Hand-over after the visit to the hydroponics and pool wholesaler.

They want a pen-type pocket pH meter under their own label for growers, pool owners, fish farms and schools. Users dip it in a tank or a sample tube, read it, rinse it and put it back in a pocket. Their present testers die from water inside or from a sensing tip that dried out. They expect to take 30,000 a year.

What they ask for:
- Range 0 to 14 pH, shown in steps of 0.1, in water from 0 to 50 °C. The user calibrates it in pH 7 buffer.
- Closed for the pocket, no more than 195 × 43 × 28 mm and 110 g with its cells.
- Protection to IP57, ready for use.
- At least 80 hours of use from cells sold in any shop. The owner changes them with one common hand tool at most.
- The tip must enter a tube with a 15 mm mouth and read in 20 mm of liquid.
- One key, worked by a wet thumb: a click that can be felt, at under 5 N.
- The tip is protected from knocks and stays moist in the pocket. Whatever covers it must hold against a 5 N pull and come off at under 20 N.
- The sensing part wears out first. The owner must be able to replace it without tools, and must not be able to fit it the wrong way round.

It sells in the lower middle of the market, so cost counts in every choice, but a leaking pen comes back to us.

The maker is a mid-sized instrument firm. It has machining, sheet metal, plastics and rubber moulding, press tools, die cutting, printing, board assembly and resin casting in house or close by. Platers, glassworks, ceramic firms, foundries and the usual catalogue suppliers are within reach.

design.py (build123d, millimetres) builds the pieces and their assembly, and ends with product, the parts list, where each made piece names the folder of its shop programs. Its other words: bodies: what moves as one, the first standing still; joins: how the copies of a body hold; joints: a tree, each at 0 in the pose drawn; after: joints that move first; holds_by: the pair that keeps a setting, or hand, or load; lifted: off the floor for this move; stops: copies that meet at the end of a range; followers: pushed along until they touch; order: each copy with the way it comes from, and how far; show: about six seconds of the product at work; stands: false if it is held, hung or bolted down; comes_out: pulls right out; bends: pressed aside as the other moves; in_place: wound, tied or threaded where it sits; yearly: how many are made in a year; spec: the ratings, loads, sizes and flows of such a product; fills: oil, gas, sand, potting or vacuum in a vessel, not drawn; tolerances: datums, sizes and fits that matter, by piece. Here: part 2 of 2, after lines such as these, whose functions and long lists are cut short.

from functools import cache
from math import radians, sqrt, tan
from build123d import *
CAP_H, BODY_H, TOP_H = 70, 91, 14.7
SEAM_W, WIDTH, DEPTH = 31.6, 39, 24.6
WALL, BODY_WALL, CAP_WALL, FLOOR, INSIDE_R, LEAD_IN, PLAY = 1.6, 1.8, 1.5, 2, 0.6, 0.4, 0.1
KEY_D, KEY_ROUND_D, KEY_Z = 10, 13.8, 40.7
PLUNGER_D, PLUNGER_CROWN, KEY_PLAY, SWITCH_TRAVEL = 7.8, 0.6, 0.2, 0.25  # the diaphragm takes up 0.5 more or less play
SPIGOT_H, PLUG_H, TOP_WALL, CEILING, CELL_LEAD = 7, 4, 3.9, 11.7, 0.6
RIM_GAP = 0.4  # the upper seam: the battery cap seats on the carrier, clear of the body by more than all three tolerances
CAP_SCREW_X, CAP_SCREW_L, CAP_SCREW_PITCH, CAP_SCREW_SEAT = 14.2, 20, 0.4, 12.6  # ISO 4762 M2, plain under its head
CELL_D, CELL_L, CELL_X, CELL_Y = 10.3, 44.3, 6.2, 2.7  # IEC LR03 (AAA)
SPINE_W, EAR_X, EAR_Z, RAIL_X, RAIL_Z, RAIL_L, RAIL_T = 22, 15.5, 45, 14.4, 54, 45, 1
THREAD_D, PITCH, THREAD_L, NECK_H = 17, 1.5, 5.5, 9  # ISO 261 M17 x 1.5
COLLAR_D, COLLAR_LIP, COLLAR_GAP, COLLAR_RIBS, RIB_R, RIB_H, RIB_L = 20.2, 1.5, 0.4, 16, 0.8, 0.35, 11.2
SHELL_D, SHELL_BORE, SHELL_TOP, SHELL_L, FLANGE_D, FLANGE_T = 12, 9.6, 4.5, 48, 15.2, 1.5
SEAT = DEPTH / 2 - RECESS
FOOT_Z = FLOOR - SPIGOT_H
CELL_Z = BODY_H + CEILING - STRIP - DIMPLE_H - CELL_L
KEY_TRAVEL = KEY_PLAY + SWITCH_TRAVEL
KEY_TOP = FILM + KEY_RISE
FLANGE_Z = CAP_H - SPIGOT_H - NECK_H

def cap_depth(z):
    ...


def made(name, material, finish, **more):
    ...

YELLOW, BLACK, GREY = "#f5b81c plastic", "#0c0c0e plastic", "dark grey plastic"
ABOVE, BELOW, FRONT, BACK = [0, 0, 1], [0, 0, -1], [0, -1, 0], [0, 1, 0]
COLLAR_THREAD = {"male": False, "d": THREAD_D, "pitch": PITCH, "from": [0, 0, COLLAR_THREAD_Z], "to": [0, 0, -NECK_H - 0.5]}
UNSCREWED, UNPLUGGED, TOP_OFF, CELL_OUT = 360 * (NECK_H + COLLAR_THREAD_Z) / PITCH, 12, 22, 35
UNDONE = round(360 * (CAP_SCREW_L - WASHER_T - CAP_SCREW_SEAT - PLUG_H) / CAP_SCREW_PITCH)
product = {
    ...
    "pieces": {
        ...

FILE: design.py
        **made("Face panel", "PC", BLACK, flexible=True),
        **made("Top inlay", "PC", BLACK, flexible=True),
        **made("Cap inlay", "PC", BLACK, flexible=True),
        **made("Window", "PC", "clear"),
        **made("Key diaphragm", "rubber CR", "black rubber"),  # 50 Shore A
        **made("Key plunger", "ABS", GREY),
        **made("Cap seal", "silicone", "black rubber"),
        **made("Cap sleeve", "silicone", "white rubber"),
        **made("Wet pad", "foam", "white foam"),  # open-cell, soaked in KCl solution
        **made("Carrier", "ABS", GREY),
        **made("Board", "FR4", "green plastic"),
        **made("LCD frame", "steel DC01", "tin", set=True),
        **made("Cell contact", "brass C260", "nickel"),
        **made("Cell spring", "spring steel", "nickel"),
        **made("Bridge", "steel DC01", "nickel"),
        **made("Socket", "phosphor bronze", "gold", flexible=True),
        **made("Collar", "ABS", GREY, threads=[COLLAR_THREAD]),
        **made("Electrode shell", "ABS", GREY),
        **made("Packing", "silicone", "white rubber"),
        **made("Bung", "silicone", "white rubber"),
        **made("Stem plug", "cast epoxy", BLACK),
        **made("Junction", "ceramic Al2O3", "white ceramic"),  # porous grade
        **made("Inner wire", "fine silver", "fine silver"),  # its wet end is chloridised at the bench
        **made("Reference wire", "fine silver", "fine silver"),  # its wet end is chloridised at the bench
        **made("Contact pin", "brass C260", "gold"),
        **made("Potting", "cast epoxy", BLACK),
        **made("Pin header", "PBT-GF30", GREY),
        "Glass bulb": {"bought": "pH electrode bulb 6, lithium glass, blown on its 4 mm stem", "material": "glass", "finish": "clear", "grams": 0.7},
        "LCD": {"bought": "reflective TN segment LCD 25 x 23, 2.5 V, 1/4 duty", "material": "glass", "finish": "#b4c39b plastic", "grams": 2.6},
        "Elastomer connector": {"bought": "zebra elastomer connector 24 x 1.8 x 3.15, with insulating silicone sides", "material": "silicone", "finish": "grey rubber", "grams": 0.2},
        "Switch": {"bought": "SMD tact switch 6 x 6 x 4.3, 2.5 N, 12 V 50 mA", "finish": BLACK, "grams": 0.25},
        "Switch stem": {"bought": "SMD tact switch 6 x 6 x 4.3, 2.5 N, 12 V 50 mA", "finish": BLACK, "grams": 0.03},
        "Screw": {"bought": "TAPPING 2x8"},
        "Cap screw": {"bought": "ISO4762 M2x20", "material": "stainless steel 304", "finish": "stainless steel 304"},
        "Washer": {"bought": "ISO7089 M2", "material": "stainless steel 304", "finish": "stainless steel 304"},
        "Screw O-ring": {"bought": "ORING 2x1", "material": "rubber NBR"},
        "Insert": {"bought": "INSERT M2x4"},
        "Cell": {"bought": "CELL AAA", "grams": 11.5},
        "Neck O-ring": {"bought": "ORING 15x1.2", "material": "rubber NBR"},
        "Electrode O-ring": {"bought": "ORING 12x1.5", "material": "rubber NBR"},
    },
    "bodies": {
        "pen": ["Body-1"],
        "electrode cap": ["Electrode cap-1", "Cap inlay-1", "Cap sleeve-1", "Wet pad-1"],
        "key": ["Key plunger-1"],
        "switch stem": ["Switch stem-1"],
        "battery cap": ["Battery cap-1", "Top inlay-1", "Cap seal-1", "Bridge-1", "Screw O-ring-1", "Screw O-ring-2"],
        **{f"cap screw {n}": [f"Cap screw-{n}", f"Washer-{n}"] for n in (1, 2)},  # the washer lies loose on its screw
        "cell 1": ["Cell-1"],
        "cell 2": ["Cell-2"],
        "collar": ["Collar-1"],
        "electrode": ["Electrode shell-1", "Electrode O-ring-1", "Packing-1", "Bung-1", "Glass bulb-1", "Stem plug-1", "Junction-1",
                      "Inner wire-1", "Reference wire-1", "Contact pin-1", "Contact pin-2", "Potting-1", "Pin header-1"],
    },
    "joins": [
        ["Face panel-1", "Body-1", "glue"], ["Window-1", "Body-1", "glue"], ["Face panel-1", "Window-1", "glue"],
        ["Key diaphragm-1", "Body-1", "glue"],
        ["Top inlay-1", "Battery cap-1", "glue"], ["Battery cap-1", "Bridge-1", "stake"],
        ["Cap inlay-1", "Electrode cap-1", "glue"], ["Cap sleeve-1", "Electrode cap-1", "press"], ["Wet pad-1", "Electrode cap-1", "press"],
        ["LCD frame-1", "Board-1", "stake"], ["Switch-1", "Board-1", "solder"],
        *[[f"Cell contact-{n}", "Board-1", "solder"] for n in (1, 2)],
        *[[f"Cell spring-{n}", f"Cell contact-{n}", "solder"] for n in (1, 2)],
        *[[f"Socket-{n}", "Board-1", "solder"] for n in (1, 2)],
        *[[f"Insert-{n}", "Carrier-1", "press"] for n in (1, 2)],  # knurled, and pressed in hot
        ["Packing-1", "Electrode shell-1", "press"], ["Glass bulb-1", "Packing-1", "press"], ["Junction-1", "Packing-1", "press"],
        ["Bung-1", "Electrode shell-1", "press"], ["Glass bulb-1", "Bung-1", "press"], ["Reference wire-1", "Bung-1", "press"],
        ["Stem plug-1", "Glass bulb-1", "glue"], ["Stem plug-1", "Inner wire-1", "glue"],
        ["Inner wire-1", "Contact pin-1", "solder"], ["Reference wire-1", "Contact pin-2", "solder"],
        *[["Pin header-1", f"Contact pin-{n}", "overmould"] for n in (1, 2)], ["Pin header-1", "Electrode shell-1", "glue"],
        *[["Potting-1", copy, "glue"] for copy in ("Electrode shell-1", "Glass bulb-1", "Stem plug-1", "Pin header-1",
                                                   "Contact pin-1", "Contact pin-2", "Inner wire-1", "Reference wire-1")],
    ],
    "joints": [
        {"name": "uncap", "type": "slide", "on": "pen", "moves": "electrode cap", "at": [0, 0, CAP_H], "axis": BELOW, "range": [0, CAP_H],
         "comes_out": True, "lifted": True, "holds_by": ["Electrode cap-1", "Body-1"]},
        {"name": "press", "type": "slide", "on": "pen", "moves": "key", "at": [0, -SEAT, CAP_H + KEY_Z], "axis": [0, 1, 0], "range": [0, KEY_TRAVEL]},
        {"name": "click", "type": "slide", "on": "pen", "moves": "switch stem", "at": [0, -SEAT, CAP_H + KEY_Z], "axis": [0, 1, 0], "range": [0, SWITCH_TRAVEL]},
        *[{"name": f"undo {n}", "type": "screw", "on": "pen", "moves": f"cap screw {n}", "at": [x, 0, CAP_H + BODY_H], "axis": ABOVE, "pitch": CAP_SCREW_PITCH,
           "range": [0, UNDONE], "comes_out": True} for n, x in ((1, -CAP_SCREW_X), (2, CAP_SCREW_X))],
        {"name": "open", "type": "slide", "on": "pen", "moves": "battery cap", "at": [0, 0, CAP_H + BODY_H], "axis": ABOVE, "range": [0, TOP_OFF],
         "comes_out": True, "after": {"undo 1": UNDONE, "undo 2": UNDONE}, "holds_by": ["Battery cap-1", "Washer-1"]},  # both screws
        *[{"name": f"cell {n}", "type": "slide", "on": "pen", "moves": f"cell {n}", "at": [x, CELL_Y, CAP_H + CELL_Z], "axis": ABOVE,
           "range": [0, CELL_OUT], "comes_out": True, "holds_by": [f"Cell-{n}", "Bridge-1"], "after": {"undo 1": UNDONE, "undo 2": UNDONE, "open": TOP_OFF}}
          for n, x in ((1, -CELL_X), (2, CELL_X))],
        {"name": "unscrew", "type": "screw", "on": "pen", "moves": "collar", "at": [0, 0, FLANGE_Z], "axis": BELOW, "pitch": PITCH,
         "range": [0, UNSCREWED], "comes_out": True, "lifted": True, "after": {"uncap": CAP_H}},
        {"name": "unplug", "type": "slide", "on": "pen", "moves": "electrode", "at": [0, 0, FLANGE_Z], "axis": BELOW, "range": [0, UNPLUGGED],
         "comes_out": True, "lifted": True, "after": {"uncap": CAP_H, "unscrew": UNSCREWED},
         "holds_by": ["Socket-1", "Contact pin-1"]},  # both sockets, and the collar while it is on
    ],
    "stops": [
        {"joint": "uncap", "at": 0, "between": ["Electrode cap-1", "Body-1"]},
        {"joint": "open", "at": 0, "between": ["Battery cap-1", "Carrier-1"]},
        *[{"joint": f"undo {n}", "at": 0, "between": [f"Washer-{n}", "Battery cap-1"]} for n in (1, 2)],
        # the plunger lies captive between diaphragm and stem, which spring back by themselves
        {"joint": "press", "at": 0, "between": ["Key plunger-1", "Key diaphragm-1"]},
        {"joint": "press", "at": KEY_TRAVEL, "between": ["Key plunger-1", "Switch stem-1"]},  # the stem bottoms in the switch
        # no hard stop: each spring presses its cell against the bridge with 3.5 N, and stays behind when the cell comes out
        *[{"joint": f"cell {n}", "at": 0, "between": [f"Cell-{n}", f"Cell spring-{n}"]} for n in (1, 2)],
        {"joint": "unscrew", "at": 0, "between": ["Collar-1", "Electrode shell-1"]},
        {"joint": "unplug", "at": 0, "between": ["Electrode shell-1", "Body-1"]},
    ],
    "followers": [{"joint": "click", "between": ["Switch stem-1", "Key plunger-1"], "toward": -1}],
    "bends": [[f"Socket-{n}", f"Contact pin-{n}"] for n in (1, 2)],  # the pin goes between two jaws and opens each by 0.125
    "fills": [{"in": "Electrode shell-1", "of": "water gel with 3 M KCl, saturated with AgCl", "litres": 0.00085},  # air under the bung takes its expansion
              {"in": "Glass bulb-1", "of": "water with KCl and AgCl, buffered to pH 7", "litres": 0.0002}],
    # the three lengths that set the upper seam
    "tolerances": {
        "Body": {"datums": [[SPINE_W / 3, 0, FOOT_Z]], "features": [{"at": [0, (DEPTH - BODY_WALL) / 2, BODY_H], "place": 0.15}]},
        "Carrier": {"datums": [[SPINE_W / 3, CELL_Y, FOOT_Z]], "features": [{"at": [CAP_SCREW_X, -2.3, BODY_H - PLUG_H], "place": 0.15}]},
        "Battery cap": {"datums": [[CAP_SCREW_X, -2, -PLUG_H]], "features": [{"at": [0, (DEPTH - BODY_WALL) / 2, RIM_GAP], "place": 0.07}]},
    },
    "spec": {
        "size": [WIDTH, 25, 176], "grams": 95, "volts": 3, "ip": 57, "run_hours": 100, "celsius": [0, 50], "range_c": [0, 50],
        "mates": [], "wetted": ["Electrode shell-1", "Glass bulb-1", "Junction-1", "Packing-1"], "meets": ["water"],
        "acts": [
            {"act": "pull off the electrode cap", "joint": "uncap", "from": 0, "to": CAP_H, "grip": "Electrode cap-1", "at": [0, -cap_depth(45) / 2, 45],
             "hold": "Body-1", "by": [["Electrode cap-1", "Body-1"], ["Cap sleeve-1", "Electrode shell-1"]],
             "curve": [[0, 3], [0.5, 13], [1.5, 8], [4.5, 3], [10, 2], [12, 0], [CAP_H, 0]], "source": "worked"},
            {"act": "key press", "joint": "press", "from": 0, "to": KEY_TRAVEL, "grip": "Key plunger-1", "at": [0, -SEAT - KEY_TOP, CAP_H + KEY_Z],
             "hold": "Body-1", "by": ["Switch-1", "Key diaphragm-1"], "curve": [[0, 0], [KEY_PLAY, 0.2], [0.36, 2.9], [0.42, 1.8], [KEY_TRAVEL, 3]], "source": "worked"},
            {"act": "lift", "mate": "beaker 100 ml", "grip": "Body-1", "at": [0, -SEAT, CAP_H + 25], "by": ["weight"],
             "curve": [[0, 0.8], [25, 0.8]], "source": "worked"},
            {"act": "push on the electrode cap", "joint": "uncap", "from": CAP_H, "to": 0, "grip": "Electrode cap-1", "at": [0, -cap_depth(45) / 2, 45],
             "hold": "Body-1", "by": [["Electrode cap-1", "Body-1"], ["Cap sleeve-1", "Electrode shell-1"]],
             "curve": [[CAP_H, 0.1], [12, 0.1], [10, 2], [5.5, 3], [4.5, 12], [1.5, 9], [0.5, 2], [0, 4]], "source": "worked"},
            {"act": "undo a cap screw with a hex key", "joint": "undo 1", "from": 0, "to": UNDONE, "grip": "Cap screw-1",
             "at": [-CAP_SCREW_X, 0, CAP_H + BODY_H + TOP_H], "hold": "Body-1",
             "by": [["Cap screw-1", "Insert-1"], ["Washer-1", "Battery cap-1"], ["Cap screw-1", "Screw O-ring-1"], "Screw O-ring-1"],
             "curve": [[0, 50], [60, 5], [UNDONE, 4]], "source": "worked"},
            {"act": "pull off the battery cap", "joint": "open", "from": 0, "to": TOP_OFF, "grip": "Battery cap-1", "at": [0, DEPTH / 2, CAP_H + BODY_H + 7],
             "hold": "Body-1", "by": [["Cap seal-1", "Body-1"]],
             "curve": [[0, 7], [1.5, 10], [2.5, 0.1], [TOP_OFF, 0.1]], "source": "worked"},
            {"act": "take out a cell", "joint": "cell 1", "from": 0, "to": CELL_OUT, "grip": "Cell-1", "at": [-CELL_X, CELL_Y, CAP_H + CELL_Z + CELL_L - 5],
             "hold": "Body-1", "by": ["weight"], "curve": [[0, 0], [3, 0.11], [CELL_OUT, 0.11]], "source": "worked"},
            {"act": "unscrew the collar", "joint": "unscrew", "from": 0, "to": UNSCREWED, "grip": "Collar-1", "at": [COLLAR_D / 2, 0, FLANGE_Z + 2],
             "hold": "Body-1", "by": [["Collar-1", "Neck O-ring-1"], ["Collar-1", "Electrode O-ring-1"], ["Collar-1", "Electrode shell-1"]],
             "curve": [[0, 350], [15, 180], [60, 130], [240, 120], [420, 3], [UNSCREWED, 3]], "source": "worked"},
            {"act": "unplug the electrode", "joint": "unplug", "from": 0, "to": UNPLUGGED, "grip": "Electrode shell-1", "at": [0, -SHELL_D / 2, FLANGE_Z - 22],
             "hold": "Body-1", "by": [[f"Socket-{n}", f"Contact pin-{n}"] for n in (1, 2)],
             "curve": [[0, 7.5], [0.3, 6], [1.3, 6], [1.8, 0], [UNPLUGGED, 0]], "source": "worked"},
        ],
    },
    "order": [
        {"put": ["Body-1"]},
        {"group": "chassis", "steps": [
            {"put": ["Carrier-1"]},
            {"put": ["Insert-1", "Insert-2"], "from": ABOVE, "travel": 10},
            *[step for n in (1, 2) for step in (
                {"group": f"contact {n}", "steps": [{"put": [f"Cell contact-{n}"]}, {"put": [f"Cell spring-{n}"], "from": ABOVE, "travel": 10}]},
                {"put": [f"@contact {n}"], "from": FRONT, "travel": 15})],
            {"group": "display", "steps": [
                {"put": ["LCD frame-1"]},  # face down, as the nest for glass and connectors
                {"put": ["LCD-1"], "from": BACK, "travel": 10},
                {"put": ["Elastomer connector-1", "Elastomer connector-2"], "from": BACK, "travel": 10},
                {"group": "board", "steps": [
                    {"put": ["Board-1"]},
                    {"put": ["Switch-1", "Switch stem-1"], "from": FRONT, "travel": 10},
                    {"put": ["Socket-1", "Socket-2"], "from": BACK, "travel": 10}]},  # soldered before the board is washed
                {"put": ["@board"], "from": BACK, "travel": 12}]},  # pressed onto the frame's feet while the tabs are folded
            {"put": ["@display"], "from": FRONT, "travel": 15},
            {"put": ["Screw-1", "Screw-2"], "from": FRONT, "travel": 15}]},
        {"put": ["@chassis"], "from": ABOVE, "travel": 105},
        {"put": ["Screw-3", "Screw-4"], "from": BELOW, "travel": 20},
        {"put": ["Window-1", "Key plunger-1"], "from": FRONT, "travel": 10},
        {"put": ["Key diaphragm-1"], "from": FRONT, "travel": 10},
        {"put": ["Face panel-1"], "from": FRONT, "travel": 10},
        {"put": ["Neck O-ring-1"], "from": BELOW, "travel": 15},
        {"group": "electrode", "steps": [
            {"put": ["Electrode shell-1"]},
            {"group": "glass", "steps": [
                {"put": ["Glass bulb-1"]},  # held by its stem in a fork that sets the packing's height
                {"group": "packing", "steps": [{"put": ["Packing-1"]}, {"put": ["Junction-1"], "from": ABOVE, "travel": 12}]},
                {"put": ["@packing"], "from": ABOVE, "travel": 45},  # wetted
                {"put": ["Inner wire-1"], "from": ABOVE, "travel": 50},  # once the bulb is filled
                {"put": ["Stem plug-1"], "in_place": "poured"}]},
            {"put": ["@glass"], "from": ABOVE, "travel": 55},  # a tube pushes the packing onto its ledge; nothing touches the bulb
            {"group": "reference", "steps": [{"put": ["Bung-1"]}, {"put": ["Reference wire-1"], "from": BELOW, "travel": 20}]},
            {"put": ["@reference"], "from": ABOVE, "travel": 35},  # over the gel, vented by a needle; the mouth is then rinsed and dried
            {"group": "header", "steps": [{"put": ["Contact pin-1", "Contact pin-2"]}, {"put": ["Pin header-1"], "from": BELOW, "travel": 5}]},
            {"put": ["@header"], "from": ABOVE, "travel": 12},  # the wires are soldered to the collars on top of it, and washed
            {"put": ["Potting-1"], "in_place": "poured"},
            {"put": ["Electrode O-ring-1"], "from": BELOW, "travel": 50}]},
        {"put": ["@electrode"], "from": BELOW, "travel": 15},
        {"put": ["Collar-1"], "from": BELOW, "travel": 60},  # screwed home
        {"put": ["Cell-1", "Cell-2"], "from": ABOVE, "travel": 40},
        {"group": "battery cap", "steps": [
            {"put": ["Battery cap-1"]},
            {"put": ["Bridge-1"], "from": BELOW, "travel": 22},
            {"put": ["Cap seal-1"], "from": BELOW, "travel": 10},
            {"put": ["Screw O-ring-1", "Screw O-ring-2"], "from": ABOVE, "travel": 10},
            {"put": ["Top inlay-1"], "from": [0, -1, 1], "travel": 25}]},
        {"put": ["@battery cap"], "from": ABOVE, "travel": TOP_OFF},
        {"put": ["Washer-1", "Washer-2"], "from": ABOVE, "travel": 10},
        {"put": ["Cap screw-1", "Cap screw-2"], "from": ABOVE, "travel": 25},
        {"group": "electrode cap", "steps": [
            {"put": ["Electrode cap-1"]},
            {"put": ["Wet pad-1"], "from": ABOVE, "travel": CAP_H},
            {"put": ["Cap sleeve-1"], "from": ABOVE, "travel": CAP_H},
            {"put": ["Cap inlay-1"], "from": FRONT, "travel": 10}]},
        {"put": ["@electrode cap"], "from": BELOW, "travel": CAP_H},
    ],
    "show": [{"move": {"uncap": CAP_H}, "seconds": 2}, {"move": {"press": KEY_TRAVEL}, "seconds": 0.5}, {"move": {"press": 0}, "seconds": 1.5},
             {"move": {"uncap": 0}, "seconds": 2}],
}
